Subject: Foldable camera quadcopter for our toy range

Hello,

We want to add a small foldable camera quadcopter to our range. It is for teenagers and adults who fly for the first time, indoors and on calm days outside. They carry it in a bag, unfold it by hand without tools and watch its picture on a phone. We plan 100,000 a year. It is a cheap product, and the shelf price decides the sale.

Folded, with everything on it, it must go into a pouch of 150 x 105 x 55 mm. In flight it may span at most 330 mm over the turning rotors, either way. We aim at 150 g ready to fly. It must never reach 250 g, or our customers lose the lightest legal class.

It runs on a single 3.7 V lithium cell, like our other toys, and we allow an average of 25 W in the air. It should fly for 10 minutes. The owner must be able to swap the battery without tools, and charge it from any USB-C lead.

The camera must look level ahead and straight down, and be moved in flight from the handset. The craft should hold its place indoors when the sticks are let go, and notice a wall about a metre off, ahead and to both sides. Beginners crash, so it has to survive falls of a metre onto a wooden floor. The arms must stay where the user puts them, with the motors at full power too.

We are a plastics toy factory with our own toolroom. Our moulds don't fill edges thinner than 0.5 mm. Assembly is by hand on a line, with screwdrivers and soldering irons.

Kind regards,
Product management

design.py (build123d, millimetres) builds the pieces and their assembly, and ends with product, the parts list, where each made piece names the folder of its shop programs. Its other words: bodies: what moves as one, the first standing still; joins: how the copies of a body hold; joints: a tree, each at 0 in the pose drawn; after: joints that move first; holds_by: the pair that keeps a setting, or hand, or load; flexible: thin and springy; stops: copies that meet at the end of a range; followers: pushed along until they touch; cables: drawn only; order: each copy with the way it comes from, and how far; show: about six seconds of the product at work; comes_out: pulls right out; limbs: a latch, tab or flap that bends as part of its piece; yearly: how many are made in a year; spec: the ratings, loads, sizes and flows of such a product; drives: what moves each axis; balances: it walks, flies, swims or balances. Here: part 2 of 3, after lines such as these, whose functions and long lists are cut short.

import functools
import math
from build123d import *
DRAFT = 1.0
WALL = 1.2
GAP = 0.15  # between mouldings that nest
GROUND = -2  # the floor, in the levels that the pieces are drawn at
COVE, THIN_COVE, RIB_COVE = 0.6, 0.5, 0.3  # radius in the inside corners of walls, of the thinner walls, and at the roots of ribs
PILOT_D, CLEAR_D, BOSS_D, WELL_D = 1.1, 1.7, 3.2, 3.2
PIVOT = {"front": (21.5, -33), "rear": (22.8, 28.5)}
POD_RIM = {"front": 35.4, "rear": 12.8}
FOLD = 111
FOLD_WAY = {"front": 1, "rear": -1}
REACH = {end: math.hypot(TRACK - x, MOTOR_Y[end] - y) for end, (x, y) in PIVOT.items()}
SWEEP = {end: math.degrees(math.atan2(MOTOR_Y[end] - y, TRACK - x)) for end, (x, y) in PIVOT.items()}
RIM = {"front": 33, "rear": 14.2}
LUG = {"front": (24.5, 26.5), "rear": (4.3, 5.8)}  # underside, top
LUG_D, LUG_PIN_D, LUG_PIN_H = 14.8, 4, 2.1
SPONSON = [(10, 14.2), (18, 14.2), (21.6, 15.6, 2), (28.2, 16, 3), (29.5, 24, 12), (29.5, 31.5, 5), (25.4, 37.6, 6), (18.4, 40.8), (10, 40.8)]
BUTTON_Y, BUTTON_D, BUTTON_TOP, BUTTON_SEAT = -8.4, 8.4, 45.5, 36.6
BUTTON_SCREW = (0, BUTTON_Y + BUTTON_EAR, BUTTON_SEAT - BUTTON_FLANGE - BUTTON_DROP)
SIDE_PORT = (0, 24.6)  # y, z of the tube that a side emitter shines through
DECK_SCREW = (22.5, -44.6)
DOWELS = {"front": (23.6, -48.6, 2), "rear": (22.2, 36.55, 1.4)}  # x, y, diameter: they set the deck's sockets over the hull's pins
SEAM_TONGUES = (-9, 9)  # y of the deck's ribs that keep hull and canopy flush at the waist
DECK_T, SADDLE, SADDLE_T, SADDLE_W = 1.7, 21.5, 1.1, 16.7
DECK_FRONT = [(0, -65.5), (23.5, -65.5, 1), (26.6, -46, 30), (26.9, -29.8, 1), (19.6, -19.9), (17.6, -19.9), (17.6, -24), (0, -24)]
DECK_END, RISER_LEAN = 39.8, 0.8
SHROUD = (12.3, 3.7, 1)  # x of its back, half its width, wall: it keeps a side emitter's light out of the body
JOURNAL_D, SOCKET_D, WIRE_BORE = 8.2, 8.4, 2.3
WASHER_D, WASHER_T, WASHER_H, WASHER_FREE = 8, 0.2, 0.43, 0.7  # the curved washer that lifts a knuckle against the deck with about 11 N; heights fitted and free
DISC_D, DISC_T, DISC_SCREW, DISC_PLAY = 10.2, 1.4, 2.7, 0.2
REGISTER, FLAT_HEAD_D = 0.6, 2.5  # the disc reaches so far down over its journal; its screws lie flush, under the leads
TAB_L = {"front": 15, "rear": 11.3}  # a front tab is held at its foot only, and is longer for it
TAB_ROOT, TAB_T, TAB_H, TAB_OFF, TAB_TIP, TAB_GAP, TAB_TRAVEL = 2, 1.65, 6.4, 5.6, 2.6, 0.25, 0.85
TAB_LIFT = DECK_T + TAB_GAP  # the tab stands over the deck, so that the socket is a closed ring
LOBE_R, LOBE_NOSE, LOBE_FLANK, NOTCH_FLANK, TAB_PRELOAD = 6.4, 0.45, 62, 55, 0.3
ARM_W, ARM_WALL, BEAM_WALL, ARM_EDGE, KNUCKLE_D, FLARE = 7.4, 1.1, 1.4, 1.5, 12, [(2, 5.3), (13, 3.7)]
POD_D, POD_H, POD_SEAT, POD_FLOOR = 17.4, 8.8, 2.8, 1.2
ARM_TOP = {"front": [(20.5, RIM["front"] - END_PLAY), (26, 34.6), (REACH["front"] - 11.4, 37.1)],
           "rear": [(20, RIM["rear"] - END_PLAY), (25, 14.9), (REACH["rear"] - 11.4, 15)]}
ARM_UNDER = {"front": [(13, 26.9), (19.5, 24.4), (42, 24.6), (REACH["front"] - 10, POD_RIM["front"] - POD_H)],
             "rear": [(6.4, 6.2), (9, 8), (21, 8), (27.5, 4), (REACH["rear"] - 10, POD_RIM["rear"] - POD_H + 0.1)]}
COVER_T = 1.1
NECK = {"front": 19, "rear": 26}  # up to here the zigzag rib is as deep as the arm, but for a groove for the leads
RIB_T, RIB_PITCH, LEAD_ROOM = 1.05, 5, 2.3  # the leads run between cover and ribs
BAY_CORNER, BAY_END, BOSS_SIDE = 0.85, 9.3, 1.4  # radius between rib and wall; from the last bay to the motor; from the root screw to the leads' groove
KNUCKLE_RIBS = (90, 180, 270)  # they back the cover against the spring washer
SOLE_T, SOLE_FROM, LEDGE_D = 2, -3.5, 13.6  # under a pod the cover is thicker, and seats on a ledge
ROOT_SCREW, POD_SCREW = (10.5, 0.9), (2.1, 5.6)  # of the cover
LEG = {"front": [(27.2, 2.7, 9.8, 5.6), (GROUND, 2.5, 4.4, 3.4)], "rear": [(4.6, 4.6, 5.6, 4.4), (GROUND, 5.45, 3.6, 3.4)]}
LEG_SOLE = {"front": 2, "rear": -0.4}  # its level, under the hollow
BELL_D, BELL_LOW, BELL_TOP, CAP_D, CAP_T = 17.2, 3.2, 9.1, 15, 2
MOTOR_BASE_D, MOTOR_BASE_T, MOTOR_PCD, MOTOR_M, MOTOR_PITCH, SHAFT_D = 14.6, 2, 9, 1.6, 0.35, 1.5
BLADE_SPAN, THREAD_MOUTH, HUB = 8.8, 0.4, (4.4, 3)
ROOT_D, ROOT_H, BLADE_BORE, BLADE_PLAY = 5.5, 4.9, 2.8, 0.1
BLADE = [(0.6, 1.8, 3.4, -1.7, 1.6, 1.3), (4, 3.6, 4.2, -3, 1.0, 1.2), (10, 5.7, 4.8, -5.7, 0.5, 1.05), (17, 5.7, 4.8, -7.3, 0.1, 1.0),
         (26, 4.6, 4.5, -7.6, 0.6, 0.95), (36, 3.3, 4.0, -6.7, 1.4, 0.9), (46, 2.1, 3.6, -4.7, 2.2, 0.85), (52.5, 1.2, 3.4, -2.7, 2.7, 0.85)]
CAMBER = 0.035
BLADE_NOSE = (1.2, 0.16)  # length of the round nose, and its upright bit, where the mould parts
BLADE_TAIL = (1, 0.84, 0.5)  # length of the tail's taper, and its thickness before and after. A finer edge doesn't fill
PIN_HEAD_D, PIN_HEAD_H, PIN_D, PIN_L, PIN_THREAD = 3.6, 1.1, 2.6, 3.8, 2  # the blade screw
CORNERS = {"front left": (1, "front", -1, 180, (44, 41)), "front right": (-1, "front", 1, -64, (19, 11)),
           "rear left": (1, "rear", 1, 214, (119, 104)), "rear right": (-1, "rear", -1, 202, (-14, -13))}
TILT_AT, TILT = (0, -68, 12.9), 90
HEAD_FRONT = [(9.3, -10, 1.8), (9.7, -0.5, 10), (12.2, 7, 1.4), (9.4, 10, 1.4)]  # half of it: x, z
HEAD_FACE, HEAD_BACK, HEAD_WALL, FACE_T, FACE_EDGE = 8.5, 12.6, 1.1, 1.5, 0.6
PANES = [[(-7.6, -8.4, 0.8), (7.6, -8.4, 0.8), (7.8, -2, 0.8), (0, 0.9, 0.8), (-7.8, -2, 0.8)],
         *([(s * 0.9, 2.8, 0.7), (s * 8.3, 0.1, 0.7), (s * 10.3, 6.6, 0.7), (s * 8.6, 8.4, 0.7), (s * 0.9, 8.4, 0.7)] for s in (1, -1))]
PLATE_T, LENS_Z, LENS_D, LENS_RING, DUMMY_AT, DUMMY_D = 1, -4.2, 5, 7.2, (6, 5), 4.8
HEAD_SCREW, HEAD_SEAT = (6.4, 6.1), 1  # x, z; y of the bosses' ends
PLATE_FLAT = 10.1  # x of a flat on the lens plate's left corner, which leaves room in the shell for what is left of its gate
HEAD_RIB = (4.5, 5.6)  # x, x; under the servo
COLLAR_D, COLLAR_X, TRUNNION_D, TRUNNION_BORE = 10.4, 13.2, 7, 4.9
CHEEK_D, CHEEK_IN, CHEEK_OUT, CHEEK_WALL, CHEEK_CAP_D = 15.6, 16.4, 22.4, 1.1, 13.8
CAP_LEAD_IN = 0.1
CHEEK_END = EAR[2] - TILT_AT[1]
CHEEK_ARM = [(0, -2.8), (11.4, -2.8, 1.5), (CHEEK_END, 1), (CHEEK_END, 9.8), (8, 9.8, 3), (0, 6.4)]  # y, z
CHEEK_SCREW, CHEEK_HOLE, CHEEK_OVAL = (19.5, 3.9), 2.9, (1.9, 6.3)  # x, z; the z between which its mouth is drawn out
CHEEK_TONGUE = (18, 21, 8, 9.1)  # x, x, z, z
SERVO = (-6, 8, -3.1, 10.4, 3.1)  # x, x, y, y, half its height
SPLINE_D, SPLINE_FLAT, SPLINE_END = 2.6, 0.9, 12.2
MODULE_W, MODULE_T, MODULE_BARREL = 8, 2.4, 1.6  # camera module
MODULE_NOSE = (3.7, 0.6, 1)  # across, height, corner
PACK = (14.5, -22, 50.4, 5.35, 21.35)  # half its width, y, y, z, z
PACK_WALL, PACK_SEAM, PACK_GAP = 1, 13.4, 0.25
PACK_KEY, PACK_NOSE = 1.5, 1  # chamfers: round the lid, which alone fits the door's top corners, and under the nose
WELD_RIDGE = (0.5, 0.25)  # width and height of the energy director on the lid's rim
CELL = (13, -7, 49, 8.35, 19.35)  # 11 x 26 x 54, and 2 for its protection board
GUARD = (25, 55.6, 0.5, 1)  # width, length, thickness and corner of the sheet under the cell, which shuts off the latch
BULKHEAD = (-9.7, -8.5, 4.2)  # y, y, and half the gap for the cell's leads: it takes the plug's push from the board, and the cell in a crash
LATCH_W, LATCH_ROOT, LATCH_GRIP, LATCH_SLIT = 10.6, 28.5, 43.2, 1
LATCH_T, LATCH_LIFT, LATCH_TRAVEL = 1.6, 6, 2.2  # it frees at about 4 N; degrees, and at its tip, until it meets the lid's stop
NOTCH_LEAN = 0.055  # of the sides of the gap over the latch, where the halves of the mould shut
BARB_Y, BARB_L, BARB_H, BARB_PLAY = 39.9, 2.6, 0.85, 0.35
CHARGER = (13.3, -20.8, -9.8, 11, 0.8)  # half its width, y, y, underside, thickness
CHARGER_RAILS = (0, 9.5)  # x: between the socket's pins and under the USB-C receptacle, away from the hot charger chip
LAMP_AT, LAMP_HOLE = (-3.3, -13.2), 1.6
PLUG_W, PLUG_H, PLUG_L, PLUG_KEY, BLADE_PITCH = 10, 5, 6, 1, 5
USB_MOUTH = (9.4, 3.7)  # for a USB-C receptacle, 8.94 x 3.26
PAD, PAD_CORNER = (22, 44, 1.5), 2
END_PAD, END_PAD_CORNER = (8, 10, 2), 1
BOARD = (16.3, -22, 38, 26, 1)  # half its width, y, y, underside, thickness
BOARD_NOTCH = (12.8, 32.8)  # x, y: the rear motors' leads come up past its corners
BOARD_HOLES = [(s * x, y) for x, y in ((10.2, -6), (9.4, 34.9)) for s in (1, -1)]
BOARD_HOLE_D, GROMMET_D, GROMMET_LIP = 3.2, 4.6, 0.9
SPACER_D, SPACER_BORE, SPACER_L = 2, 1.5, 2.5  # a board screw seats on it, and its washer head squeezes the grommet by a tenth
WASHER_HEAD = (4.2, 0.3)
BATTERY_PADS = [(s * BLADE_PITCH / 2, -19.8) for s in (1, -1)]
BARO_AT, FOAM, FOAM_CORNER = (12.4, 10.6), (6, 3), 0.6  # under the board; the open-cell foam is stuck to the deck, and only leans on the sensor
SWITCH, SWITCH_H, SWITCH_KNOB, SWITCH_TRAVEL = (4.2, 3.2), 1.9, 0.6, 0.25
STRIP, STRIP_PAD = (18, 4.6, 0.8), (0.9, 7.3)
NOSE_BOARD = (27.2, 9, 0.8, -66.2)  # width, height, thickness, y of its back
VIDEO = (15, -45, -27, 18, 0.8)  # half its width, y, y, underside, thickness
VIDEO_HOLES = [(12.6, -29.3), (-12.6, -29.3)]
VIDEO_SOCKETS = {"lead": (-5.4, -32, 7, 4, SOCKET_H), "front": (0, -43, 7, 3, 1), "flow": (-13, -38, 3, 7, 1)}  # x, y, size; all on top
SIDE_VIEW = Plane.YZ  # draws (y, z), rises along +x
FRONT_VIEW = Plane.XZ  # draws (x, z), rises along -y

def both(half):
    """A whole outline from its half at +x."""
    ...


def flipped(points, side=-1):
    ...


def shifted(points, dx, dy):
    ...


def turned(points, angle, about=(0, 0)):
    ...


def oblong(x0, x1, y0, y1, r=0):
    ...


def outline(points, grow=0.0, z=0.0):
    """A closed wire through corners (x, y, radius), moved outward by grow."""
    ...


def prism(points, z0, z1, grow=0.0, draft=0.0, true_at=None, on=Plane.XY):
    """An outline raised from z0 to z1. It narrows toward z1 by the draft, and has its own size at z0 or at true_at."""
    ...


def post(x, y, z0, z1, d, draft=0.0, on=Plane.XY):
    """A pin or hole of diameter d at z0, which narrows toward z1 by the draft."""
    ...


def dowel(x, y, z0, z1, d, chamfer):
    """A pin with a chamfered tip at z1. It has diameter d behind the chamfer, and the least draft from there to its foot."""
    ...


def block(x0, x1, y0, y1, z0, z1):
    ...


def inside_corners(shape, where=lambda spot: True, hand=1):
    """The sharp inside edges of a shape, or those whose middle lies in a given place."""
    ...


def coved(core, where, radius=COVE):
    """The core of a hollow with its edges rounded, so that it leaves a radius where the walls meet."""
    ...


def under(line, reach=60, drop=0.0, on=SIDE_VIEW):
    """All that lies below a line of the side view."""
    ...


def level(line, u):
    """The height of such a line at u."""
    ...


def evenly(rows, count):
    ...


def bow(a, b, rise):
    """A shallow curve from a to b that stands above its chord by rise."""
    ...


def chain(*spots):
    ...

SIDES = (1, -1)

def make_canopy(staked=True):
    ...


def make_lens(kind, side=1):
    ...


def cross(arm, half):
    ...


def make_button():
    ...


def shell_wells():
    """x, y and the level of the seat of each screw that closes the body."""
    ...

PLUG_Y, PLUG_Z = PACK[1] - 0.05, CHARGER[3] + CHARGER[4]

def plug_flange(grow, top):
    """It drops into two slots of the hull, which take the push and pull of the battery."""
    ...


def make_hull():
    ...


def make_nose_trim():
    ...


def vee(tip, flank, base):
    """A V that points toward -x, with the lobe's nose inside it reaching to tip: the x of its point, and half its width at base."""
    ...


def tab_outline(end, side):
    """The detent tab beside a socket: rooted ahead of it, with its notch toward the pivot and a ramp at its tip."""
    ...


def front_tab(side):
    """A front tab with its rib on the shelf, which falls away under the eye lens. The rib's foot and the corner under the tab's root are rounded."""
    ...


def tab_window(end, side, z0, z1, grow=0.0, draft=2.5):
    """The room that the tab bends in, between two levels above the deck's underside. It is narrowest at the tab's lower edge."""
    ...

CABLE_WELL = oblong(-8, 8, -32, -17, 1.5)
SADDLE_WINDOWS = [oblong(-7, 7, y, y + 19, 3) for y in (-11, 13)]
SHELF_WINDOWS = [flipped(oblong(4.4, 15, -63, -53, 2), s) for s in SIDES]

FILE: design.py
def make_deck():
    front, rear, top, step = RIM["front"], RIM["rear"], SADDLE + SADDLE_T, DECK_FRONT[-1][1]
    with BuildPart() as deck:
        add(prism(oblong(-SADDLE_W, SADDLE_W, -12, DECK_END), rear, top, 0, 0.6))
        add([prism(flipped(SPONSON, s), rear, rear + DECK_T, -WALL - GAP) for s in SIDES])
        add(prism([(-SADDLE_W + 1.2, rear - 1), (SADDLE_W - 1.2, rear - 1), (SADDLE_W - 1.35, SADDLE), (-SADDLE_W + 1.35, SADDLE)], 20, -50, on=FRONT_VIEW), mode=Mode.SUBTRACT)
        add(block(-15.5, 15.5, step, -11, SADDLE, top))
        add(Solid.make_loft([outline(oblong(-w, w, y - 1.4, y), 0, z) for w, y, z in ((15.6, step + RISER_LEAN, SADDLE), (15.8, step, front + DECK_T))], True))
        add(prism(both(DECK_FRONT), front, front + DECK_T))
        # The roots of the rear tabs: a pad in the saddle, with a gusset out to the socket's plate
        x, y = PIVOT["rear"]
        add([prism(flipped(oblong(x - TAB_OFF - TAB_ROOT - 0.1, SADDLE_W - 0.5, y - TAB_L["rear"] - 3, y - TAB_L["rear"] + 0.5), s), SADDLE + 0.5, rear, 0, 0.6, rear) for s in SIDES])
        add([Solid.make_loft([outline(flipped([(16.2, 15.9), (17.6, 15.9), (end, 15.9 + (end - 17.6) * 0.39), (end, 17.3 + (end - 17.6) * 0.39), (17.6, 17.4), (16.2, 17.4)], s), grow, z)
                              for end, grow, z in ((21.6, 0, rear + 1), (18.2, -0.08, rear + 6))], True) for s in SIDES])
        add([post(x, y, top - 0.3, BOARD[3] - GROMMET_LIP, BOSS_D + 0.6, DRAFT) for x, y in BOARD_HOLES])
        back, half, wall = SHROUD
        add([prism(flipped(oblong(back, SADDLE_W - 0.3, SIDE_PORT[0] - half, SIDE_PORT[0] + half), s), top - 0.3, BOARD[3] - 0.5)
             - prism(flipped(oblong(back + wall, 20, SIDE_PORT[0] - half + wall, SIDE_PORT[0] + half - wall), s), top, 30) for s in SIDES])
        for y in SEAM_TONGUES:
            for rows in (((17.4, 0.6, rear), (17.36, 0.58, rear + 1.8), (16.4, 0.53, rear + 6)), ((17.18, 0.6, rear), (17.17, 0.59, rear - 0.8), (16.85, 0.58, rear - 1.6))):
                add([Solid.make_loft([outline(flipped(oblong(15.9, x, y - half, y + half), s), 0, z) for x, half, z in rows], True) for s in SIDES])
        add([prism(CABLE_WELL, 10, 40, 0, DRAFT, front), *(prism(window, 10, 40) for window in (*SADDLE_WINDOWS, *SHELF_WINDOWS))], mode=Mode.SUBTRACT)
        add([tab_window(end, s, z, TAB_LIFT, 0, draft) for end in PIVOT for s in SIDES for z, draft in ((-1, 0), (10, 2.5))], mode=Mode.SUBTRACT)
        add([post(s * x, y, RIM[end] - 1, RIM[end] + 3, SOCKET_D) for end, (x, y) in PIVOT.items() for s in SIDES], mode=Mode.SUBTRACT)
        add([front_tab(s) for s in SIDES])
        add([prism(tab_outline("rear", s), rear + TAB_LIFT, rear + TAB_LIFT + TAB_H, 0, 0.6) for s in SIDES])
        x, y, d = DOWELS["rear"]
        add([dowel(s * x, y, rear + 0.3, rear - 1.5, d, 0.3) for s in SIDES])
        x, y, d = DOWELS["front"]
        add([post(x, y, front - 1, front + 3, d + 0.14), prism(oblong(-x - d / 2 - 0.4, -x + d / 2 + 0.4, y - d / 2 - 0.07, y + d / 2 + 0.07, d / 2), front - 1, front + 3)], mode=Mode.SUBTRACT)
        add([post(x, y, seat, seat + 4, CLEAR_D) for x, y, seat in shell_wells()], mode=Mode.SUBTRACT)
        add([post(s * DECK_SCREW[0], DECK_SCREW[1], front - 1, front + 3, CLEAR_D) for s in SIDES], mode=Mode.SUBTRACT)
        add([post(x, y, SADDLE - 1, BOARD[3], PILOT_D) for x, y in BOARD_HOLES], mode=Mode.SUBTRACT)
    return deck.part


# ---------------------------------------------------------------- arms


def underside(end):
    """The arm's lower edge in its side view."""
    return [(-20, ARM_UNDER[end][0][1]), *ARM_UNDER[end], (REACH[end] + 20, ARM_UNDER[end][-1][1])]


def beam(end):
    """The arm between knuckle and pod."""
    reach, rim, foot, slope = REACH[end], POD_RIM[end], LUG[end][1], math.tan(math.radians(DRAFT))
    sections = []
    for x, z in [*((x, ARM_TOP[end][0][1]) for x, _ in FLARE), *ARM_TOP[end], (reach - 8.9, rim - 0.1), (reach - 6, rim - 0.1)]:
        half = level([*FLARE, (99, ARM_W / 2)], x)
        wide, narrow = half + 5 * slope, half - (z - foot) * slope
        sections.append(SIDE_VIEW * outline([(-wide, foot - 5), (wide, foot - 5), (narrow, z, ARM_EDGE), (-narrow, z, ARM_EDGE)], 0, x))
    return Solid.make_loft(sections, True)


def arm_core(end, plan):
    """A plan raised through the arm from below, with its draft."""
    foot = LUG[end][1]
    return prism(plan, foot - 5, foot + 12, 0, DRAFT, foot)


def bays(end):
    """The pockets that leave a zigzag rib in the beam, and the boss for the cover's screw. All their corners are round."""
    reach, (x, y), side, swing = REACH[end], ROOT_SCREW, ARM_W / 2 - BEAM_WALL, ARM_W / 2 - BEAM_WALL / 2
    legs = round((reach - 12 - x) / RIB_PITCH)
    step = (reach - 12 - x) / legs
    apex = swing - RIB_T / 2 * math.hypot(1, 2 * swing / step)
    run = lambda across: (apex + across) * step / (2 * swing)  # along the arm, from a bay's apex until its flank has come so far past the middle
    flank = lambda u: FLARE[0][1] - BEAM_WALL + (u - FLARE[0][0]) * (FLARE[1][1] - FLARE[0][1]) / (FLARE[1][0] - FLARE[0][0])
    (first, _), *bends, (last, way) = [(x + 0.4 + k * step, (-1) ** k) for k in range(legs + 1)]
    start, boss, tip, r = FLARE[0][0], x - BOSS_D / 2, first + run(side) - 0.2, BAY_CORNER
    plans = [[(start, flank(start), r), (boss, flank(boss), r), (boss, y - BOSS_SIDE, 1.3), (first + run(BOSS_SIDE - y), y - BOSS_SIDE, r), (tip, -flank(tip), r), (start, -flank(start), r)],
             *([(u, s * apex, r), (u - run(side), -s * side, r), (u + run(side), -s * side, r)] for u, s in bends),
             [(last - run(side), -way * side, r), (last - run(-side), way * side, r), (reach - BAY_END, way * side, r), (reach - BAY_END, -way * side, r)]]
    *rise, (top_x, top_z) = ARM_TOP[end]
    line = [(0, rise[0][1], 0), *((u, z, 6) for u, z in rise), (top_x - 0.4, top_z, 2), (reach - 8.9, POD_RIM[end] + 0.1, 0)]
    ceiling = prism([*shifted(line, 0, -BEAM_WALL), (line[-1][0], -5), (0, -5)], -9, 9, on=FRONT_VIEW)
    return [coved(arm_core(end, plan) & ceiling, lambda spot: spot.Z > LUG[end][1]) for plan in plans]


def gallery(end):
    """The room under the ribs for the cover and the leads. In the neck the leads have a groove only, and at the pod they pass its wall."""
    reach, line, groove = REACH[end], underside(end), ROOT_SCREW[1] - BOSS_SIDE
    flank = [(x, y - BEAM_WALL) for x, y in (*FLARE, (reach - 5, ARM_W / 2))]
    cover, lead_room = (under(line, 20, -COVER_T - more, FRONT_VIEW) for more in (0.03, LEAD_ROOM))
    lead_way = arm_core(end, [(0, -8), (99, -8), (99, 8), (NECK[end], 8), (NECK[end], groove), (0, groove)]) & lead_room
    passage = block(reach - BAY_END - BAY_CORNER - 0.2, reach, -8, 8, -5, POD_RIM[end] - POD_SEAT - POD_FLOOR - 0.2)
    return arm_core(end, [*flank, *((x, -y) for x, y in flank[::-1])]) & cover.fuse(lead_way, passage)


def cover_screws(end):
    """x, y and the level of the cover's underside at each of its screws."""
    return [(*ROOT_SCREW, level(underside(end), ROOT_SCREW[0])), *((REACH[end] + POD_SCREW[0], s * POD_SCREW[1], ARM_UNDER[end][-1][1]) for s in SIDES)]


def disc_angle(end, side):
    """The disc's angle on its arm: one lobe lies in the tab's notch when open, and the other when folded."""
    return side * (-SWEEP[end] - FOLD_WAY[end] * FOLD / 2)


MOTOR_HOLES = turned([(MOTOR_PCD / 2, 0)], 0) + turned([(MOTOR_PCD / 2, 0)], 120) + turned([(MOTOR_PCD / 2, 0)], 240)
LEAD_SLOT = oblong(-7.3, -4.7, -1.7, 1.7, 0.6)
JOURNAL_TOP = {end: z + DECK_T + DISC_PLAY + REGISTER for end, z in RIM.items()}


def make_arm(end):
    """One moulding serves both sides: its journal has a pair of pilot holes for each."""
    reach, rim, root, low = REACH[end], POD_RIM[end], ARM_TOP[end][0][1], LUG[end][1] - 5
    seat, ledge, backing = rim - POD_SEAT, ARM_UNDER[end][-1][1] + SOLE_T, ARM_UNDER[end][0][1] + COVER_T + 0.03
    with BuildPart() as arm:
        add(beam(end))
        add([post(0, 0, low, RIM[end], KNUCKLE_D + 0.2, DRAFT), post(reach, 0, low, rim, POD_D + 0.35, DRAFT)])
        add(Solid.make_loft([Wire.make_circle(d / 2, Plane.XY.offset(z)) for d, z in ((JOURNAL_D, root), (JOURNAL_D, JOURNAL_TOP[end] - 0.3), (JOURNAL_D - 0.5, JOURNAL_TOP[end]))], True))
        add([post(0, 0, low, root - ARM_WALL - 0.1, KNUCKLE_D + 0.2 - 2 * ARM_WALL, DRAFT),
             post(reach, 0, low, ledge, POD_D + 0.35 - 2 * ARM_WALL, DRAFT), post(reach, 0, ledge, seat - POD_FLOOR, LEDGE_D, DRAFT),
             post(reach, 0, rim + 0.1, seat, POD_D - 2 * ARM_WALL, DRAFT)], mode=Mode.SUBTRACT)
        # Inside: the knuckle's ribs, the cover's bosses, the bays, and holes for screws and leads
        (x, y, z), *pod_screws = cover_screws(end)
        add([prism(turned(oblong(LUG_PIN_D / 2 + 0.5, KNUCKLE_D / 2 - 0.6, -0.45, 0.45), angle), RIM[end] - 0.7, backing, 0, 0.6, backing) for angle in KNUCKLE_RIBS])
        add([prism(oblong(px - 1.5, px + 1.5, py - 1.5 - 0.7 * (py < 0), py + 1.5 + 0.7 * (py > 0), 0.9), seat - 0.5, ledge, 0, DRAFT, ledge) for px, py, _ in pod_screws])
        fillet(inside_corners(arm.part, lambda spot: math.hypot(spot.X, spot.Y) < KNUCKLE_D / 2 - 0.6 and backing + 0.1 < spot.Z < root - 1), THIN_COVE)
        fillet(inside_corners(arm.part, lambda spot: math.hypot(spot.X - reach, spot.Y) < POD_D / 2 - 0.6 and spot.Z > ledge + 0.1), THIN_COVE)
        add([gallery(end), *bays(end)], mode=Mode.SUBTRACT)
        add(under(underside(end), 20, on=FRONT_VIEW), mode=Mode.SUBTRACT)
        add([post(x, y, z, z + COVER_T + 3.6, PILOT_D), *(post(px, py, ledge, seat + 1, PILOT_D) for px, py, _ in pod_screws)], mode=Mode.SUBTRACT)
        add([post(0, 0, root - 2, root + 4, WIRE_BORE), post(0, 0, root - ARM_WALL - 0.4, root - 0.7, WIRE_BORE + 1.4, 45),
             *(post(x, y, root - 2, root + 4, PILOT_D) for s in SIDES for x, y in turned([(0, DISC_SCREW), (0, -DISC_SCREW)], disc_angle(end, s)))], mode=Mode.SUBTRACT)
        add([prism(shifted(LEAD_SLOT, reach, 0), seat - 2, seat + 1), post(reach, 0, seat - 2, seat + 1, 3.6),
             *(post(reach + x, y, seat - 2, seat + 1, MOTOR_M + 0.2) for x, y in MOTOR_HOLES)], mode=Mode.SUBTRACT)
    return arm.part


def leg(end, wall=0.0):
    """The leg or foot under a pod, or with a wall its hollow."""
    (z1, *top), (z0, *sole) = LEG[end]
    rows = [(z1 + SOLE_T, 0), (LEG_SOLE[end], 0)] if wall else [(z1, 0), (z0 + 0.5, 0), (z0, 0.4)]
    sections = []
    for z, edge in rows:
        x, length, width = (b + (a - b) * (z - z0) / (z1 - z0) for a, b in zip(top, sole))
        sections.append(outline(oblong(REACH[end] + x - length / 2, REACH[end] + x + length / 2, -width / 2, width / 2, 1.4), -wall - edge, z))
    return Solid.make_loft(sections, True)


def make_arm_cover(end):
    reach, inset, low = REACH[end], ARM_WALL + 0.12, ARM_UNDER[end][-1][1]
    flank = [(x, y - BEAM_WALL - 0.12) for x, y in (*FLARE, (reach - 5, ARM_W / 2))]
    with BuildPart() as cover:
        add([prism([*flank, *((x, -y) for x, y in flank[::-1])], 0, 40), post(0, 0, 0, 40, KNUCKLE_D - 2 * inset), post(reach, 0, 0, 40, POD_D - 2 * inset)])
        add(under(underside(end), 20, -COVER_T, FRONT_VIEW), mode=Mode.INTERSECT)
        add(under(underside(end), 20, on=FRONT_VIEW), mode=Mode.SUBTRACT)
        add(post(reach, 0, low, low + SOLE_T, POD_D - 2 * inset) & block(reach + SOLE_FROM, reach + 9, -9, 9, 0, 40))
        add(block(-9, inset + 0.5 - KNUCKLE_D / 2, -9, 9, 0, 40), mode=Mode.SUBTRACT)  # a flat for the gate
        add(leg(end))
        add(leg(end, 1), mode=Mode.SUBTRACT)
        add([post(0, 0, 0, 40, LUG_PIN_D + 0.2), *(post(x, y, z - 1, z + 3, CLEAR_D) for x, y, z in cover_screws(end))], mode=Mode.SUBTRACT)
    return cover.part


def make_spring_washer():
    r = WASHER_D / 2 + 0.01
    with BuildPart() as washer:
        with BuildSketch(Plane.XZ):
            with BuildLine():
                for z in (0, WASHER_T):
                    ThreePointArc((-r, z), (0, z + WASHER_H - WASHER_T), (r, z))
                for x in (-r, r):
                    Line((x, 0), (x, WASHER_T))
            make_face()
        extrude(amount=r, both=True)
        add(post(0, 0, -1, 1, WASHER_D) - post(0, 0, -1, 1, LUG_PIN_D + 0.2), mode=Mode.INTERSECT)
    return washer.part


def make_pivot_disc():
    """Its seat on the journal is at z = 0."""
    point, half = vee(LOBE_R, LOBE_FLANK, DISC_D / 2 - 0.4)
    lobe = [(0.4 - DISC_D / 2, half), (point, 0, LOBE_NOSE), (0.4 - DISC_D / 2, -half)]
    with BuildPart() as disc:
        with BuildSketch(Plane.XY.offset(-REGISTER)):
            Circle(DISC_D / 2)
        extrude(amount=REGISTER + DISC_T)
        add([Solid.make_loft([outline(turned(lobe, s * FOLD / 2), grow, z) for grow, z in ((-0.2, -REGISTER), (0, 0.25 - REGISTER), (0, DISC_T))], True) for s in SIDES])
        add([post(0, 0, -REGISTER, 0, JOURNAL_D + 0.15), post(0, 0, 0, DISC_T, WIRE_BORE)], mode=Mode.SUBTRACT)
        with Locations((0, DISC_SCREW, DISC_T), (0, -DISC_SCREW, DISC_T)):
            CounterSinkHole(0.75, FLAT_HEAD_D / 2 + 0.05, counter_sink_angle=90)
    return disc.part


# ---------------------------------------------------------------- motors and blades


def make_motor_base():
    with BuildPart() as base:
        with BuildSketch():
            Circle(MOTOR_BASE_D / 2)
        extrude(amount=MOTOR_BASE_T)
        chamfer(base.edges().sort_by(Axis.Z)[0], 0.2)
        with BuildSketch():
            with Locations(MOTOR_HOLES):
                Circle(MOTOR_M / 2)
            with Locations((-MOTOR_BASE_D / 2, 0)):
                Rectangle(5, 3.4)  # where the leads leave
        extrude(amount=MOTOR_BASE_T, mode=Mode.SUBTRACT)
        with BuildSketch():
            Circle(2.5)  # tube with two bearings 1.5 x 4 x 2
        extrude(amount=BELL_TOP - CAP_T - 0.2)
        with BuildSketch():
            Circle(SHAFT_D / 2 + 0.03)
        extrude(amount=BELL_TOP, mode=Mode.SUBTRACT)
    return base.part


def make_motor_stator():
    with BuildPart() as stator:
        with BuildSketch(Plane.XY.offset(BELL_LOW + 0.2)):
            Circle(CAP_D / 2 - 0.2)
            with PolarLocations(5.9, 9, 20):
                Rectangle(4.4, 0.7, mode=Mode.SUBTRACT)
        extrude(amount=3)
        with BuildSketch(Plane.XY.offset(MOTOR_BASE_T + 0.4)):
            with PolarLocations(5.1, 9):
                RectangleRounded(3, 2.3, 0.6)  # nine coils
        extrude(amount=BELL_TOP - CAP_T - MOTOR_BASE_T - 0.7)
        with BuildSketch():
            Circle(2.5)
        extrude(amount=BELL_TOP, mode=Mode.SUBTRACT)
    return stator.part


def make_motor_bell():
    r, bore = BELL_D / 2, CAP_D / 2
    with BuildPart() as bell:
        with BuildSketch(Plane.XZ):
            Polygon((bore, BELL_LOW), (r, BELL_LOW), (r, BELL_TOP - 0.9), (r - 0.25, BELL_TOP - 0.35), (r - 0.8, BELL_TOP - 0.1), (bore, BELL_TOP - 0.1), align=None)
        revolve(axis=Axis.Z)
    return bell.part


def make_motor_cap():
    with BuildPart() as cap:
        with BuildSketch(Plane.XY.offset(BELL_TOP - CAP_T)):
            Circle(CAP_D / 2)
            with GridLocations(BLADE_SPAN, 0, 2, 1):
                Circle(MOTOR_M / 2, mode=Mode.SUBTRACT)
        extrude(amount=CAP_T)
        with Locations((0, 0, BELL_TOP)), GridLocations(BLADE_SPAN, 0, 2, 1):
            Hole(MOTOR_M / 2 + 0.05, THREAD_MOUTH)  # clears the run-out of the blade screw's thread
        with BuildSketch(Plane.XY.offset(BELL_TOP)):
            SlotOverall(*HUB, rotation=90)  # hub between the blades' roots
        extrude(amount=2.4)
        with BuildSketch(Plane.XY.offset(0.1)):
            Circle(SHAFT_D / 2)
        extrude(amount=BELL_TOP + 2.5)
    return cap.part


def blade_rows(sense):
    """Leading edge, trailing edge, camber and thickness of each section. sense 1 turns counter-clockwise."""
    return [(Vector(x, sense * y0, z0), Vector(x, sense * y1, z1), CAMBER * (y0 - y1), thick) for x, y0, z0, y1, z1, thick in evenly(BLADE, 18)]


def aerofoil(lead, trail, camber, thick):
    """A section with a round nose and a tapered tail, about the camber line from lead to trail."""
    chord, (nose_l, nose_t), (tail_l, back_t, edge_t) = (trail - lead).length, BLADE_NOSE, BLADE_TAIL
    nose, back = nose_l / chord, 1 - tail_l / chord
    skin = lambda along, t: lead + (trail - lead) * along + Vector(0, 0, 4 * camber * along * (1 - along) + t / 2)
    upper, lower = ([Edge.make_bezier(skin(0, s * nose_t), skin(0, s * 0.8 * thick), skin(nose / 3, s * thick), skin(nose, s * thick)),
                     bow(skin(nose, s * thick), skin(back, s * back_t), camber * (back - nose) ** 2 + s * (thick - back_t) / 8),
                     *chain(skin(back, s * back_t), skin(1, s * edge_t))] for s in SIDES)
    return Wire([*upper, *chain(skin(1, edge_t), skin(1, -edge_t)), *lower[::-1], *chain(skin(0, -nose_t), skin(0, nose_t))])


def make_blade(sense):
    with BuildPart() as blade:
        Cylinder(ROOT_D / 2, ROOT_H, align=(Align.CENTER, Align.CENTER, Align.MIN))
        chamfer(blade.edges().sort_by(Axis.Z)[-1], 0.2)
        add(Solid.make_loft([aerofoil(*row) for row in blade_rows(sense)]))
        with Locations((0, 0, ROOT_H)):
            CounterBoreHole(BLADE_BORE / 2, PIN_HEAD_D / 2 + 0.12, ROOT_H - PIN_L + 2 * BLADE_PLAY)
    return blade.part


PIN_CROSS = cross(1, 0.3)
PIN_RECESS = 0.8


def pin_profile(thread_d):
    """Half the blade screw's section, with its shoulder's seat at z = 0."""
    r, head, tip = PIN_D / 2, PIN_HEAD_D / 2, thread_d / 2
    return [(0, -PIN_THREAD), (tip - 0.15, -PIN_THREAD), (tip, -PIN_THREAD + 0.2), (tip, 0), (r, 0), (r, PIN_L), (head, PIN_L),
            (head, PIN_L + PIN_HEAD_H - 0.25), (head - 0.25, PIN_L + PIN_HEAD_H), (0, PIN_L + PIN_HEAD_H)]


def make_blade_screw():
    with BuildPart() as screw:
        with BuildSketch(Plane.XZ):
            Polygon(*pin_profile(MOTOR_M), align=None)
        revolve(axis=Axis.Z)
        with BuildSketch(Plane.XY.offset(PIN_L + PIN_HEAD_H)):
            Polygon(*PIN_CROSS, align=None)
        extrude(amount=-PIN_RECESS, mode=Mode.SUBTRACT)
    return screw.part


# ---------------------------------------------------------------- camera

PLATE_Y = HEAD_FACE - FACE_T  # of the lens plate's face, ahead of the axis
HEAD_SLOT = oblong(-3.7, 3.7, -8, -4.6, 0.8)  # for the flex, 6 wide, and the servo's leads

def trunnions():
    return [post(0, 0, -COLLAR_X, COLLAR_X, COLLAR_D, on=SIDE_VIEW), post(0, 0, -CHEEK_IN + 0.2, CHEEK_IN - 0.2, TRUNNION_D, on=SIDE_VIEW)]


def head_back(wall):
    """The back of the head, or with a wall its hollow, where the tight corners of the outline come to a point."""
    plan = [(x, z, r if r > wall + COVE else 0) for x, z, r in HEAD_FRONT]
    return prism(both(plan), 1, -14, -wall, DRAFT, 0, FRONT_VIEW) & post(0, 0, -15, 15, 2 * (HEAD_BACK - wall), on=SIDE_VIEW)


def make_camera_front():
    slope = math.tan(math.radians(DRAFT))
    with BuildPart() as shell:
        add(FRONT_VIEW * Solid.make_loft([outline(both(HEAD_FRONT), -slope * y - edge, y) for y, edge in ((-1, 0), (HEAD_FACE - FACE_EDGE, 0), (HEAD_FACE, FACE_EDGE))], True))
        add(trunnions())
        add([prism(both(HEAD_FRONT), -1, PLATE_Y, -HEAD_WALL, DRAFT, 0, FRONT_VIEW), post(0, 0, -20, 20, TRUNNION_BORE, on=SIDE_VIEW), block(-20, 20, 0, 20, -20, 20)], mode=Mode.SUBTRACT)
        add([prism(pane, HEAD_FACE + 0.1, PLATE_Y - 0.1, 0, 10, HEAD_FACE, FRONT_VIEW) for pane in PANES], mode=Mode.SUBTRACT)
    return shell.part


def make_camera_back():
    x, z = HEAD_SCREW
    with BuildPart() as shell:
        add(head_back(0))
        add([head_back(HEAD_WALL), block(-20, 20, -20, 0, -20, 20)], mode=Mode.SUBTRACT)
        # Screw seats and ribs, which cradle the servo and locate the front shell
        add([prism(flipped(oblong(x - 2.75, x + 2.75, SERVO[4] + 0.1, 13, 2.7), s), -14, -HEAD_SEAT, 0, 0.6, -11, FRONT_VIEW) & head_back(0.5) for s in SIDES])
        add([prism(flipped(oblong(*HEAD_RIB, -12, -SERVO[4] - 0.1, 0.3), s), -14, 0, 0, 0.6, 0, FRONT_VIEW) & head_back(0.5) for s in SIDES])
        fillet(inside_corners(shell.part), THIN_COVE)
        add([prism(flipped(oblong(HEAD_RIB[0] + 0.03, HEAD_RIB[1] - 0.03, -8.8, -6), s), -1, 1.5, on=FRONT_VIEW) for s in SIDES])
        add([trunnion - head_back(HEAD_WALL / 2) - block(-20, 20, -20, 0, -20, 20) for trunnion in trunnions()])
        add(post(0, 0, -20, 20, TRUNNION_BORE, on=SIDE_VIEW), mode=Mode.SUBTRACT)
        add([post(s * x, z, -14, -HEAD_SEAT - WALL, WELL_D + 0.2, 0.6, FRONT_VIEW) for s in SIDES], mode=Mode.SUBTRACT)
        add([*(post(s * x, z, 0, -4, CLEAR_D, on=FRONT_VIEW) for s in SIDES), prism(HEAD_SLOT, -5, -14, on=FRONT_VIEW)], mode=Mode.SUBTRACT)
    return shell.part


def make_lens_plate():
    x, z = HEAD_SCREW
    with BuildPart() as plate:
        add(prism(both(HEAD_FRONT), PLATE_Y - PLATE_T, PLATE_Y, -HEAD_WALL - 0.22, on=FRONT_VIEW))
        add(post(0, LENS_Z, PLATE_Y, PLATE_Y + 1.1, LENS_RING, 8, FRONT_VIEW))
        for s in SIDES:
            add(post(s * DUMMY_AT[0], DUMMY_AT[1], PLATE_Y, PLATE_Y + 1.1, DUMMY_D, 8, FRONT_VIEW))
            add(post(s * DUMMY_AT[0], DUMMY_AT[1], PLATE_Y + 1.1, PLATE_Y + 0.5, DUMMY_D - 1.8, 15, FRONT_VIEW), mode=Mode.SUBTRACT)
            add(post(s * DUMMY_AT[0], DUMMY_AT[1], PLATE_Y + 0.5, PLATE_Y + 0.8, 1.6, 45, FRONT_VIEW))
            add(post(s * x, z, PLATE_Y - PLATE_T, -HEAD_SEAT, BOSS_D + 0.2, DRAFT, FRONT_VIEW))
            add(post(s * x, z, -HEAD_SEAT, PLATE_Y - PLATE_T - 0.6, PILOT_D, on=FRONT_VIEW), mode=Mode.SUBTRACT)
        add(post(0, LENS_Z, 0, 12, LENS_D + 0.1, on=FRONT_VIEW), mode=Mode.SUBTRACT)
        add(block(PLATE_FLAT, 20, -12, 0, -12, 12), mode=Mode.SUBTRACT)
    return plate.part


def cheek_hole(side, grow=0.0):
    """The way to the screw: an oval mouth in the drum's front, a bore for the head, and the hole for the shank."""
    (x, z), r = CHEEK_SCREW, CHEEK_HOLE / 2
    mouth = prism(oblong(side * x - r - 0.05, side * x + r + 0.05, *CHEEK_OVAL, r), 0, 24, grow / 2, on=FRONT_VIEW)
    return mouth.fuse(post(side * x, z, 1, -CHEEK_END + CHEEK_WALL, CHEEK_HOLE + grow, on=FRONT_VIEW), post(side * x, z, 0, -CHEEK_END - 0.2, CLEAR_D + grow, on=FRONT_VIEW))


def spline(x0, x1, grow=0.0):
    """The servo's output shaft, with its flat."""
    return post(0, 0, x0, x1, SPLINE_D + 2 * grow, on=SIDE_VIEW) - block(SERVO[1] + 0.6, 20, -5, 5, SPLINE_FLAT + grow, 5)


def make_cheek(side):
    inner, outer = side * CHEEK_IN, side * CHEEK_OUT
    x0, x1, z0, z1 = CHEEK_TONGUE
    with BuildPart() as cheek:
        add(prism(CHEEK_ARM, inner + side * 0.3, outer - side * 0.3, on=SIDE_VIEW))
        add(prism(CHEEK_ARM, inner, outer - side * 1.5, -CHEEK_WALL, DRAFT, inner + side * 3.1, SIDE_VIEW), mode=Mode.SUBTRACT)
        add(SIDE_VIEW * Solid.make_loft([Wire.make_circle(CHEEK_D / 2 - edge, Plane.XY.offset(x)) for x, edge in ((inner, 0.3), (inner + side * 0.3, 0), (outer - side * 0.3, 0), (outer, 0.3))], True))
        add(post(0, 0, inner, side * (COLLAR_X + 0.2), COLLAR_D - 0.4, DRAFT, SIDE_VIEW))
        add(prism(oblong(CHEEK_END - 0.5, CHEEK_END + 1.2, z0, z1), side * x0, side * x1, on=SIDE_VIEW))
        add([post(0, 0, outer, inner + side * CHEEK_WALL, CHEEK_D - 2 * CHEEK_WALL - 0.4, DRAFT, SIDE_VIEW), post(0, 0, outer, outer - side * CHEEK_WALL, CHEEK_CAP_D, on=SIDE_VIEW),
             post(0, 0, side * COLLAR_X, inner, TRUNNION_D + 0.2, on=SIDE_VIEW), cheek_hole(side)], mode=Mode.SUBTRACT)
        if side > 0:  # the post that holds the servo's shaft
            add(post(0, 0, inner, SERVO[1] + 1, TRUNNION_BORE - 0.3, 0.6, SIDE_VIEW))
            add([spline(SERVO[1] + 0.8, SPLINE_END + 0.2, 0.02), post(0, 0, inner + 2, SPLINE_END + 1.3, 2.5, DRAFT, SIDE_VIEW)], mode=Mode.SUBTRACT)
    return cheek.part


def make_cheek_cap():
    with BuildPart() as cap:
        Cylinder(CHEEK_CAP_D / 2 - 0.08, CHEEK_WALL, align=(Align.CENTER, Align.CENTER, Align.MIN))
        chamfer(cap.edges().sort_by(Axis.Z)[0], CAP_LEAD_IN)
    return cap.part


def make_servo_case():
    x0, x1, y0, y1, half = SERVO
    with BuildPart() as case:
        add(prism(oblong(y0, y1, -half, half, 0.6), x0, x1, on=SIDE_VIEW))
        add(post(0, 0, x1 - 4.1, x1, SPLINE_D + 0.08, on=SIDE_VIEW), mode=Mode.SUBTRACT)
    return case.part


def make_servo_output():
    with BuildPart() as output:
        add(spline(SERVO[1] - 4, SPLINE_END))
    return output.part


def make_camera_module():
    """Looks along +z from the face of its base."""
    with BuildPart() as module:
        Box(MODULE_W, MODULE_W, MODULE_T, align=(Align.CENTER, Align.CENTER, Align.MAX))
        Cylinder(LENS_D / 2, MODULE_BARREL, align=(Align.CENTER, Align.CENTER, Align.MIN))
        across, height, corner = MODULE_NOSE
        with BuildSketch(Plane.XY.offset(MODULE_BARREL)):
            RectangleRounded(across, across, corner, rotation=20)
        extrude(amount=height)
        with Locations((0, 0, MODULE_BARREL + height)):
            CounterSinkHole(0.5, 0.9, 0.9, 140)
    return module.part


# ---------------------------------------------------------------- battery

PACK_PLAN = oblong(-PACK[0], PACK[0], PACK[1], PACK[2], 2)
USB_Y = (CHARGER[1] + CHARGER[2]) / 2


def pack_ports(far=0.0):
    """The openings for the power socket and the USB-C receptacle, half in the tray and half in the lid."""
    w, h = USB_MOUTH
    return [prism(both([(PLUG_W / 2, PLUG_Z), (PLUG_W / 2 + 0.25, PACK_SEAM), (PLUG_W / 2, PLUG_Z + PLUG_H)]), -PACK[1] - 1.2, -PACK[1] + 1 + far, 0.1, on=FRONT_VIEW),
            prism(oblong(USB_Y - w / 2, USB_Y + w / 2, PACK_SEAM - h / 2, PACK_SEAM + h / 2, 1), PACK[0] - 1.2, PACK[0] + 1 + far, on=SIDE_VIEW)]


def pack_half(z):
    """One cup of the case, from the seam to its floor at z."""
    return prism(PACK_PLAN, PACK_SEAM, z, 0, 0.6) - prism(PACK_PLAN, PACK_SEAM, z + math.copysign(PACK_WALL, PACK_SEAM - z), -PACK_WALL, 0.6)


LATCH_TIP = PACK[3] - 0.15  # the top of its grip
# The latch from the side: its underside with barb and grip, and its back, which falls away as far as it rises when pressed
LATCH_UNDER = [(LATCH_ROOT - 3, PACK[3]), (BARB_Y - BARB_L, PACK[3]), (BARB_Y - 0.5, PACK[3] - BARB_H), (BARB_Y, PACK[3] - BARB_H), (BARB_Y, PACK[3]),
               (LATCH_GRIP - 0.2, PACK[3]), (LATCH_GRIP + 1, LATCH_TIP - 1), (PACK[2], LATCH_TIP - 1)]
LATCH_BACK = [(LATCH_ROOT - 3, PACK[3] + LATCH_T), (BARB_Y - 4, PACK[3] + LATCH_T), (LATCH_GRIP - 0.4, PACK[3] + 0.95), (PACK[2] - 2, LATCH_TIP), (PACK[2], LATCH_TIP)]
GUARD_SEAT = CELL[3] - GUARD[2]


def latch_notch(z0, z1, y0, y1, grow=0.0):
    """The gap over the latch in the tray's rear wall, which the lid's stop closes."""
    half = LATCH_W / 2 + LATCH_SLIT + grow
    return prism(both([(half + (z - PACK[3]) * NOTCH_LEAN, z) for z in (z0, z1)]), -y0, -y1, on=FRONT_VIEW)


def make_battery_tray():
    low, floor, nose, rim = PACK[3], PACK[3] + PACK_WALL, PACK[1], LATCH_W / 2 + LATCH_SLIT
    y0, y1, gap = BULKHEAD
    with BuildPart() as tray:
        add(pack_half(low))
        add(prism([(nose - 1, low - 1), (nose + PACK_NOSE + 1, low - 1), (nose - 1, low + PACK_NOSE + 1)], -20, 20, on=SIDE_VIEW), mode=Mode.SUBTRACT)
        # Ribs under the guard sheet, closed round the latch; rails under the charge board; the bulkhead, whose two wings locate the lid
        add([block(s * x - 0.5, s * x + 0.5, y1 - 0.5, PACK[2] - 0.5, floor - 0.2, GUARD_SEAT) for x in (rim + 0.65, 11) for s in SIDES])
        add(block(-rim - 0.5, rim + 0.5, LATCH_ROOT - 3.5, LATCH_ROOT - 2.3, floor - 0.2, GUARD_SEAT))
        add([prism(oblong(x - 0.5, x + 0.5, nose + 0.5, y0 + 0.5), floor - 0.2, CHARGER[3], 0, 0.6) for x in CHARGER_RAILS])
        add(prism(oblong(0.5 - PACK[0], PACK[0] - 0.5, y0, y1), floor - 0.2, PACK_SEAM, 0, 0.6, CHARGER[3]))
        fillet(inside_corners(tray.part, lambda spot: spot.Z < CHARGER[3] - 0.1), THIN_COVE)
        add([prism(flipped(oblong(gap, PACK[0] - PACK_WALL - 0.2, y0, y1), s), PACK_SEAM, CELL[4] - 0.4, 0, 0.6, CHARGER[3]) for s in SIDES])
        add(block(-rim - 0.5, rim + 0.5, LATCH_ROOT - 3, LATCH_ROOT, floor - 0.2, low + LATCH_T))
        add([latch_notch(low - 1, PACK_SEAM + 1, LATCH_ROOT, PACK[2] + 1), *pack_ports()], mode=Mode.SUBTRACT)
        add(prism([*LATCH_UNDER, *LATCH_BACK[::-1]], -LATCH_W / 2, LATCH_W / 2, on=SIDE_VIEW))
    return tray.part


# Ribs in the lid, each with its lower end: two pairs hold the charge board down, one pair braces the bulkhead, and one rib backs the socket
LID_RIBS = [*((flipped(rib, s), z) for s in SIDES for rib, z in ((oblong(5.9, 6.9, PACK[1] + 0.5, PACK[1] + 1.9), PLUG_Z + 0.05), (oblong(12.2, PACK[0] - 0.5, CHARGER[2] - 0.9, CHARGER[2]), PLUG_Z + 0.05),
                                                                 (oblong(8.4, 9.4, PACK[1] + 0.5, BULKHEAD[0] - 0.1), PACK_SEAM + 2.4))),
            (oblong(-0.5, 0.5, PACK[1] + PLUG_L + 0.1, BULKHEAD[0] - 0.1), PACK_SEAM)]


def lid_body(wall):
    """The lid with its chamfered top, or with a wall its hollow."""
    slope, top, key = math.tan(math.radians(0.6)), PACK[4] - wall, PACK_KEY - 0.58 * wall
    return Solid.make_loft([outline(PACK_PLAN, -wall - slope * (z - PACK_SEAM) - edge, z) for z, edge in ((PACK_SEAM, 0), (top - key, 0), (top, key))], True)


def make_battery_lid(welded=True):
    ceiling, (width, height) = PACK[4] - PACK_WALL, WELD_RIDGE
    with BuildPart() as lid:
        add(lid_body(0) - lid_body(PACK_WALL))
        if welded:  # the ridge has run into a bead inside the seam
            add(prism(PACK_PLAN, PACK_SEAM, PACK_SEAM + 0.48, -PACK_WALL / 2) - prism(PACK_PLAN, PACK_SEAM, PACK_SEAM + 1, -PACK_WALL - 0.15))
        else:
            middle = -PACK_WALL / 2
            add(prism(PACK_PLAN, PACK_SEAM, PACK_SEAM - height, middle + width / 2, 40) - prism(PACK_PLAN, PACK_SEAM - height, PACK_SEAM, middle - width / 2, 40, PACK_SEAM))
        board_bay = both([(PACK[0] - PACK_WALL, PACK[1] + PACK_WALL, 1), (PACK[0] - PACK_WALL, BULKHEAD[0], THIN_COVE)])
        tray_wall = prism(PACK_PLAN, 5, PACK_SEAM, 1) - prism(board_bay, 4, 14, -0.08)
        add([(prism(rib, ceiling + 0.2, z, 0, 0.6, PACK_SEAM) - tray_wall) & (lid_body(PACK_WALL / 2) + prism(PACK_PLAN, 5, PACK_SEAM)) for rib, z in LID_RIBS])
        # The rear wall goes on down as the latch's stop, and locates the lid
        half = lambda z: LATCH_W / 2 + LATCH_SLIT - 0.1 + (z - PACK[3]) * NOTCH_LEAN
        stop = Solid.make_loft([outline(oblong(-half(z), half(z), PACK[2] - PACK_WALL - thicker, PACK[2] - back), 0, z)
                                for z, thicker, back in ((LATCH_TIP + LATCH_TRAVEL, 0.04, 0.08), (PACK_SEAM, 0.11, 0), (ceiling - 0.4, 0.19, 0.9))], True)
        add(stop)
        add([*pack_ports(), post(*LAMP_AT, ceiling - 0.1, PACK[4] + 0.1, LAMP_HOLE)], mode=Mode.SUBTRACT)
    return lid.part


def make_cell():
    half, y0, y1, z0, z1 = CELL
    with BuildPart() as cell:
        with Locations((0, (y0 + y1) / 2, (z0 + z1) / 2)):
            Box(2 * half, y1 - y0, z1 - z0)
        fillet(cell.edges().filter_by(Axis.Y), 1.2)
    return cell.part


def blank(width, length, thickness, corner):
    """A piece cut from sheet."""
    with BuildPart() as piece:
        with BuildSketch():
            RectangleRounded(width, length, corner)
        extrude(amount=thickness)
    return piece.part


def make_cell_pad():
    return blank(*PAD, PAD_CORNER)


def make_cell_end_pad():
    return blank(*END_PAD, END_PAD_CORNER)


def make_cell_guard():
    return blank(*GUARD)


def contacts(grow):
    return [block(x - 0.4 - grow, x + 0.4 + grow, PLUG_Y, PLUG_Y + 4.5 + 2 * grow, PLUG_Z + 1 - grow, PLUG_Z + PLUG_H - 1 + grow) for x, _ in BATTERY_PADS]


def make_battery_plug():
    with BuildPart() as plug:
        add(block(-PLUG_W / 2, PLUG_W / 2, PLUG_Y - PLUG_L, PLUG_Y, PLUG_Z, PLUG_Z + PLUG_H))
        add([*contacts(0), plug_flange(0, PLUG_Z + PLUG_H)])
    return plug.part


def make_battery_socket():
    with BuildPart() as socket:
        add(block(-PLUG_W / 2, PLUG_W / 2, PACK[1], PACK[1] + PLUG_L, PLUG_Z, PLUG_Z + PLUG_H))
        add(contacts(0.03), mode=Mode.SUBTRACT)
    return socket.part


# ---------------------------------------------------------------- boards and what sits on them


def bare_board(x0, x1, y0, y1, thickness, radius, holes=(), hole_d=0):
    with BuildPart() as board:
        with BuildSketch():
            with Locations(((x0 + x1) / 2, (y0 + y1) / 2)):
                RectangleRounded(x1 - x0, y1 - y0, radius)
            if holes:
                with Locations(*holes):
                    Circle(hole_d / 2, mode=Mode.SUBTRACT)
        extrude(amount=thickness)
    return board.part


BOARD_PLAN = both([(BOARD[0], BOARD[1], 1), (BOARD[0], BOARD_NOTCH[1], 1), (*BOARD_NOTCH, 1), (BOARD_NOTCH[0], BOARD[2], 1)])


def make_main_board():
    with BuildPart() as board:
        add(prism(BOARD_PLAN, 0, BOARD[4]))
        with Locations(*BOARD_HOLES):
            Hole(BOARD_HOLE_D / 2)
    return board.part


def make_charge_board():
    return bare_board(-CHARGER[0], CHARGER[0], CHARGER[1], CHARGER[2], CHARGER[4], 1)


def make_infrared_board():
    return bare_board(-NOSE_BOARD[0] / 2, NOSE_BOARD[0] / 2, 0, NOSE_BOARD[1], NOSE_BOARD[2], 0.5)


def make_led_strip():
    return bare_board(-STRIP[1] / 2, STRIP[1] / 2, -STRIP[0] / 2, STRIP[0] / 2, STRIP[2], 0.5)


def make_video_module():
    half, y0, y1, _, t = VIDEO
    with BuildPart() as module:
        add(bare_board(-half, half, y0, y1, t, 1, VIDEO_HOLES, CLEAR_D))
        with Locations((4.5, y0 + 10, t)):
            Box(11, 11, 1.6, align=(Align.CENTER, Align.CENTER, Align.MIN))  # shield over processor and radio
        for x, y, *size in VIDEO_SOCKETS.values():
            with Locations((x, y, t)):
                Box(*size, align=(Align.CENTER, Align.CENTER, Align.MIN))
    return module.part


def make_grommet():
    r, waist, t = GROMMET_D / 2, BOARD_HOLE_D / 2, BOARD[4]
    with BuildPart() as grommet:
        with BuildSketch(Plane.XZ):
            Polygon((SPACER_D / 2, -GROMMET_LIP), (r, -GROMMET_LIP), (r, 0), (waist, 0), (waist, t), (r, t), (r, t + GROMMET_LIP), (SPACER_D / 2, t + GROMMET_LIP), align=None)
        revolve(axis=Axis.Z)
    return grommet.part


def make_spacer():
    with BuildPart() as spacer:
        with BuildSketch():
            Circle(SPACER_D / 2)
            Circle(SPACER_BORE / 2, mode=Mode.SUBTRACT)
        extrude(amount=SPACER_L)
    return spacer.part


def make_barometer_foam():
    return blank(FOAM[0], FOAM[0], FOAM[1], FOAM_CORNER)


def make_switch_body():
    with BuildPart() as body:
        Box(*SWITCH, SWITCH_H, align=(Align.CENTER, Align.CENTER, Align.MIN))
        with Locations((0, 0, SWITCH_H)):
            Hole(1.03, 0.5 + SWITCH_TRAVEL)
    return body.part


def make_switch_plunger():
    with BuildPart() as plunger:
        with Locations((0, 0, SWITCH_H - 0.5)):
            Cylinder(1, 0.5 + SWITCH_KNOB, align=(Align.CENTER, Align.CENTER, Align.MIN))
    return plunger.part


def make_screw(d, length, head_d, head_h, washer=None):
    """A pan head screw with a cross recess, and perhaps a washer that is part of its head."""
    with BuildPart() as screw:
        Cylinder(head_d / 2, head_h, align=(Align.CENTER, Align.CENTER, Align.MIN))
        fillet(screw.edges().sort_by(Axis.Z)[-1], 0.4 * head_h)
        if washer:
            Cylinder(washer[0] / 2, washer[1], align=(Align.CENTER, Align.CENTER, Align.MIN))
        Cylinder(d / 2, length, align=(Align.CENTER, Align.CENTER, Align.MAX))
        chamfer(screw.edges().sort_by(Axis.Z)[0], 0.2 * d)
        with BuildSketch(Plane.XY.offset(head_h)):
            Rectangle(0.6 * head_d, 0.35)
            Rectangle(0.35, 0.6 * head_d)
        extrude(amount=-0.6 * head_h, mode=Mode.SUBTRACT)
    return screw.part


def make_flat_screw(d, length):
    """A countersunk screw, with the top of its head at z = 0."""
    r, head = d / 2, FLAT_HEAD_D / 2
    with BuildPart() as screw:
        with BuildSketch(Plane.XZ):
            Polygon((0, 0), (head, 0), (head, -0.05), (r, r - head - 0.05), (r, 0.2 * d - length), (0.6 * r, -length), (0, -length), align=None)
        revolve(axis=Axis.Z)
        with BuildSketch():
            Rectangle(1.3, 0.35)
            Rectangle(0.35, 1.3)
        extrude(amount=-0.45, mode=Mode.SUBTRACT)
    return screw.part


# ---------------------------------------------------------------- where things stand

UP, DOWN, AHEAD, ASTERN = [0, 0, 1], [0, 0, -1], [0, -1, 0], [0, 1, 0]
HEAD_DOWN, FACING_AHEAD, FACING_ASTERN = Rot(180, 0, 0), Rot(90, 0, 0), Rot(-90, 0, 0)
BODY = Pos(0, 0, -GROUND)  # lifts all that is drawn, so that legs and feet stand at z = 0
HEAD = BODY * Pos(*TILT_AT)


def arm_angle(corner):
    side, end, *_ = CORNERS[corner]
    return SWEEP[end] if side > 0 else 180 - SWEEP[end]


def arm_at(corner):
    side, end, *_ = CORNERS[corner]
    return BODY * Pos(side * PIVOT[end][0], PIVOT[end][1]) * Rot(0, 0, arm_angle(corner))


def disc_at(corner):
    side, end, *_ = CORNERS[corner]
    return arm_at(corner) * Pos(0, 0, JOURNAL_TOP[end]) * Rot(0, 0, disc_angle(end, side))


def motor_at(corner):
    end = CORNERS[corner][1]
    return arm_at(corner) * Pos(REACH[end], 0, POD_RIM[end] - POD_SEAT)


def bell_at(corner):
    return motor_at(corner) * Rot(0, 0, CORNERS[corner][3] - arm_angle(corner))


def pin_at(corner, k):
    return bell_at(corner) * Rot(0, 0, 180 * k) * Pos(BLADE_SPAN / 2, 0, BELL_TOP)


def blade_at(corner, k):
    return pin_at(corner, k) * Pos(0, 0, BLADE_PLAY) * Rot(0, 0, CORNERS[corner][4][k])


def turning(sense):
    return [corner for corner in CORNERS if CORNERS[corner][2] == sense]


def pair(end):
    return [corner for corner in CORNERS if CORNERS[corner][1] == end]


if __name__ == "__main__":
    arms, covers, blades = {end: make_arm(end) for end in PIVOT}, {end: make_arm_cover(end) for end in PIVOT}, {sense: make_blade(sense) for sense in SIDES}
    disc, base, stator, bell, cap, pin = make_pivot_disc(), make_motor_base(), make_motor_stator(), make_motor_bell(), make_motor_cap(), make_blade_screw()
    module, cheek_cap, strip, grommet = make_camera_module(), make_cheek_cap(), make_led_strip(), make_grommet()
    washer, spacer, end_pad = make_spring_washer(), make_spacer(), make_cell_end_pad()
    screw = {length: make_screw(1.4, length, 2.7, 1.15) for length in (4, 5, 6)}
    motor_screw, board_screw, disc_screw = make_screw(MOTOR_M, 3, 3.2, 1.3), make_screw(1.4, 6, 2.7, 1.3, WASHER_HEAD), make_flat_screw(1.4, 5)
    assembly = Compound(children=[
        BODY * make_hull(),  # Lower hull-1
        BODY * make_deck(),  # Deck-1
        BODY * make_canopy(),  # Canopy-1
        BODY * make_nose_trim(),  # Nose trim-1
        BODY * make_lens("centre"),  # Centre lens-1
        BODY * make_lens("eye", 1),  # Left eye lens-1
        BODY * make_lens("eye", -1),  # Right eye lens-1
        BODY * make_lens("tail", 1),  # Left tail lens-1
        BODY * make_lens("tail", -1),  # Right tail lens-1
        BODY * Pos(0, BUTTON_Y, BUTTON_SEAT) * make_button(),  # Power button-1
        BODY * Pos(*BUTTON_SCREW) * HEAD_DOWN * board_screw,  # Button screw-1
        *[BODY * Pos(x, y, seat) * HEAD_DOWN * screw[6] for x, y, seat in shell_wells()],  # Shell screw
        *[BODY * Pos(s * DECK_SCREW[0], DECK_SCREW[1], RIM["front"] + DECK_T) * screw[5] for s in SIDES],  # Deck screw
        *[arm_at(c) * arms["front"] for c in pair("front")],  # Front arm
        *[arm_at(c) * arms["rear"] for c in pair("rear")],  # Rear arm
        *[arm_at(c) * covers["front"] for c in pair("front")],  # Front arm cover with leg
        *[arm_at(c) * covers["rear"] for c in pair("rear")],  # Rear arm cover with foot
        *[arm_at(c) * Pos(*cover_screws(CORNERS[c][1])[0]) * HEAD_DOWN * screw[4] for c in CORNERS],  # Cover screw
        *[arm_at(c) * Pos(*spot) * HEAD_DOWN * screw[5] for c in CORNERS for spot in cover_screws(CORNERS[c][1])[1:]],  # Pod screw
        *[BODY * Pos(s * x, y, LUG[end][1]) * washer for end, (x, y) in PIVOT.items() for s in SIDES],  # Spring washer
        *[disc_at(c) * disc for c in CORNERS],  # Pivot disc
        *[disc_at(c) * Pos(0, s * DISC_SCREW, DISC_T) * disc_screw for c in CORNERS for s in SIDES],  # Disc screw
        *[motor_at(c) * base for c in CORNERS],  # Motor base
        *[motor_at(c) * stator for c in CORNERS],  # Motor stator
        *[bell_at(c) * bell for c in CORNERS],  # Motor bell
        *[bell_at(c) * cap for c in CORNERS],  # Motor cap
        *[motor_at(c) * Pos(x, y, -POD_FLOOR) * HEAD_DOWN * motor_screw for c in CORNERS for x, y in MOTOR_HOLES],  # Motor screw
        *[blade_at(c, k) * blades[-1] for c in turning(-1) for k in (0, 1)],  # Clockwise propeller blade
        *[blade_at(c, k) * blades[1] for c in turning(1) for k in (0, 1)],  # Counter-clockwise propeller blade
        *[pin_at(c, k) * pin for c in CORNERS for k in (0, 1)],  # Blade screw, thread lock
        HEAD * make_camera_front(),  # Camera front shell-1
        HEAD * make_camera_back(),  # Camera back shell-1
        HEAD * make_lens_plate(),  # Lens plate-1
        HEAD * Pos(0, PLATE_T - PLATE_Y, LENS_Z) * FACING_AHEAD * module,  # Front camera-1
        HEAD * make_servo_case(),  # Tilt servo case-1
        HEAD * make_servo_output(),  # Tilt servo output-1
        *[HEAD * Pos(s * HEAD_SCREW[0], HEAD_SEAT + WALL, HEAD_SCREW[1]) * FACING_ASTERN * screw[5] for s in SIDES],  # Camera screw
        HEAD * make_cheek(1),  # Left cheek-1
        HEAD * make_cheek(-1),  # Right cheek-1
        *[HEAD * Pos(s * (CHEEK_OUT - CHEEK_WALL), 0, 0) * Rot(0, s * 90, 0) * cheek_cap for s in SIDES],  # Cheek cap
        *[HEAD * Pos(s * CHEEK_SCREW[0], CHEEK_END - CHEEK_WALL, CHEEK_SCREW[1]) * FACING_AHEAD * screw[5] for s in SIDES],  # Cheek screw
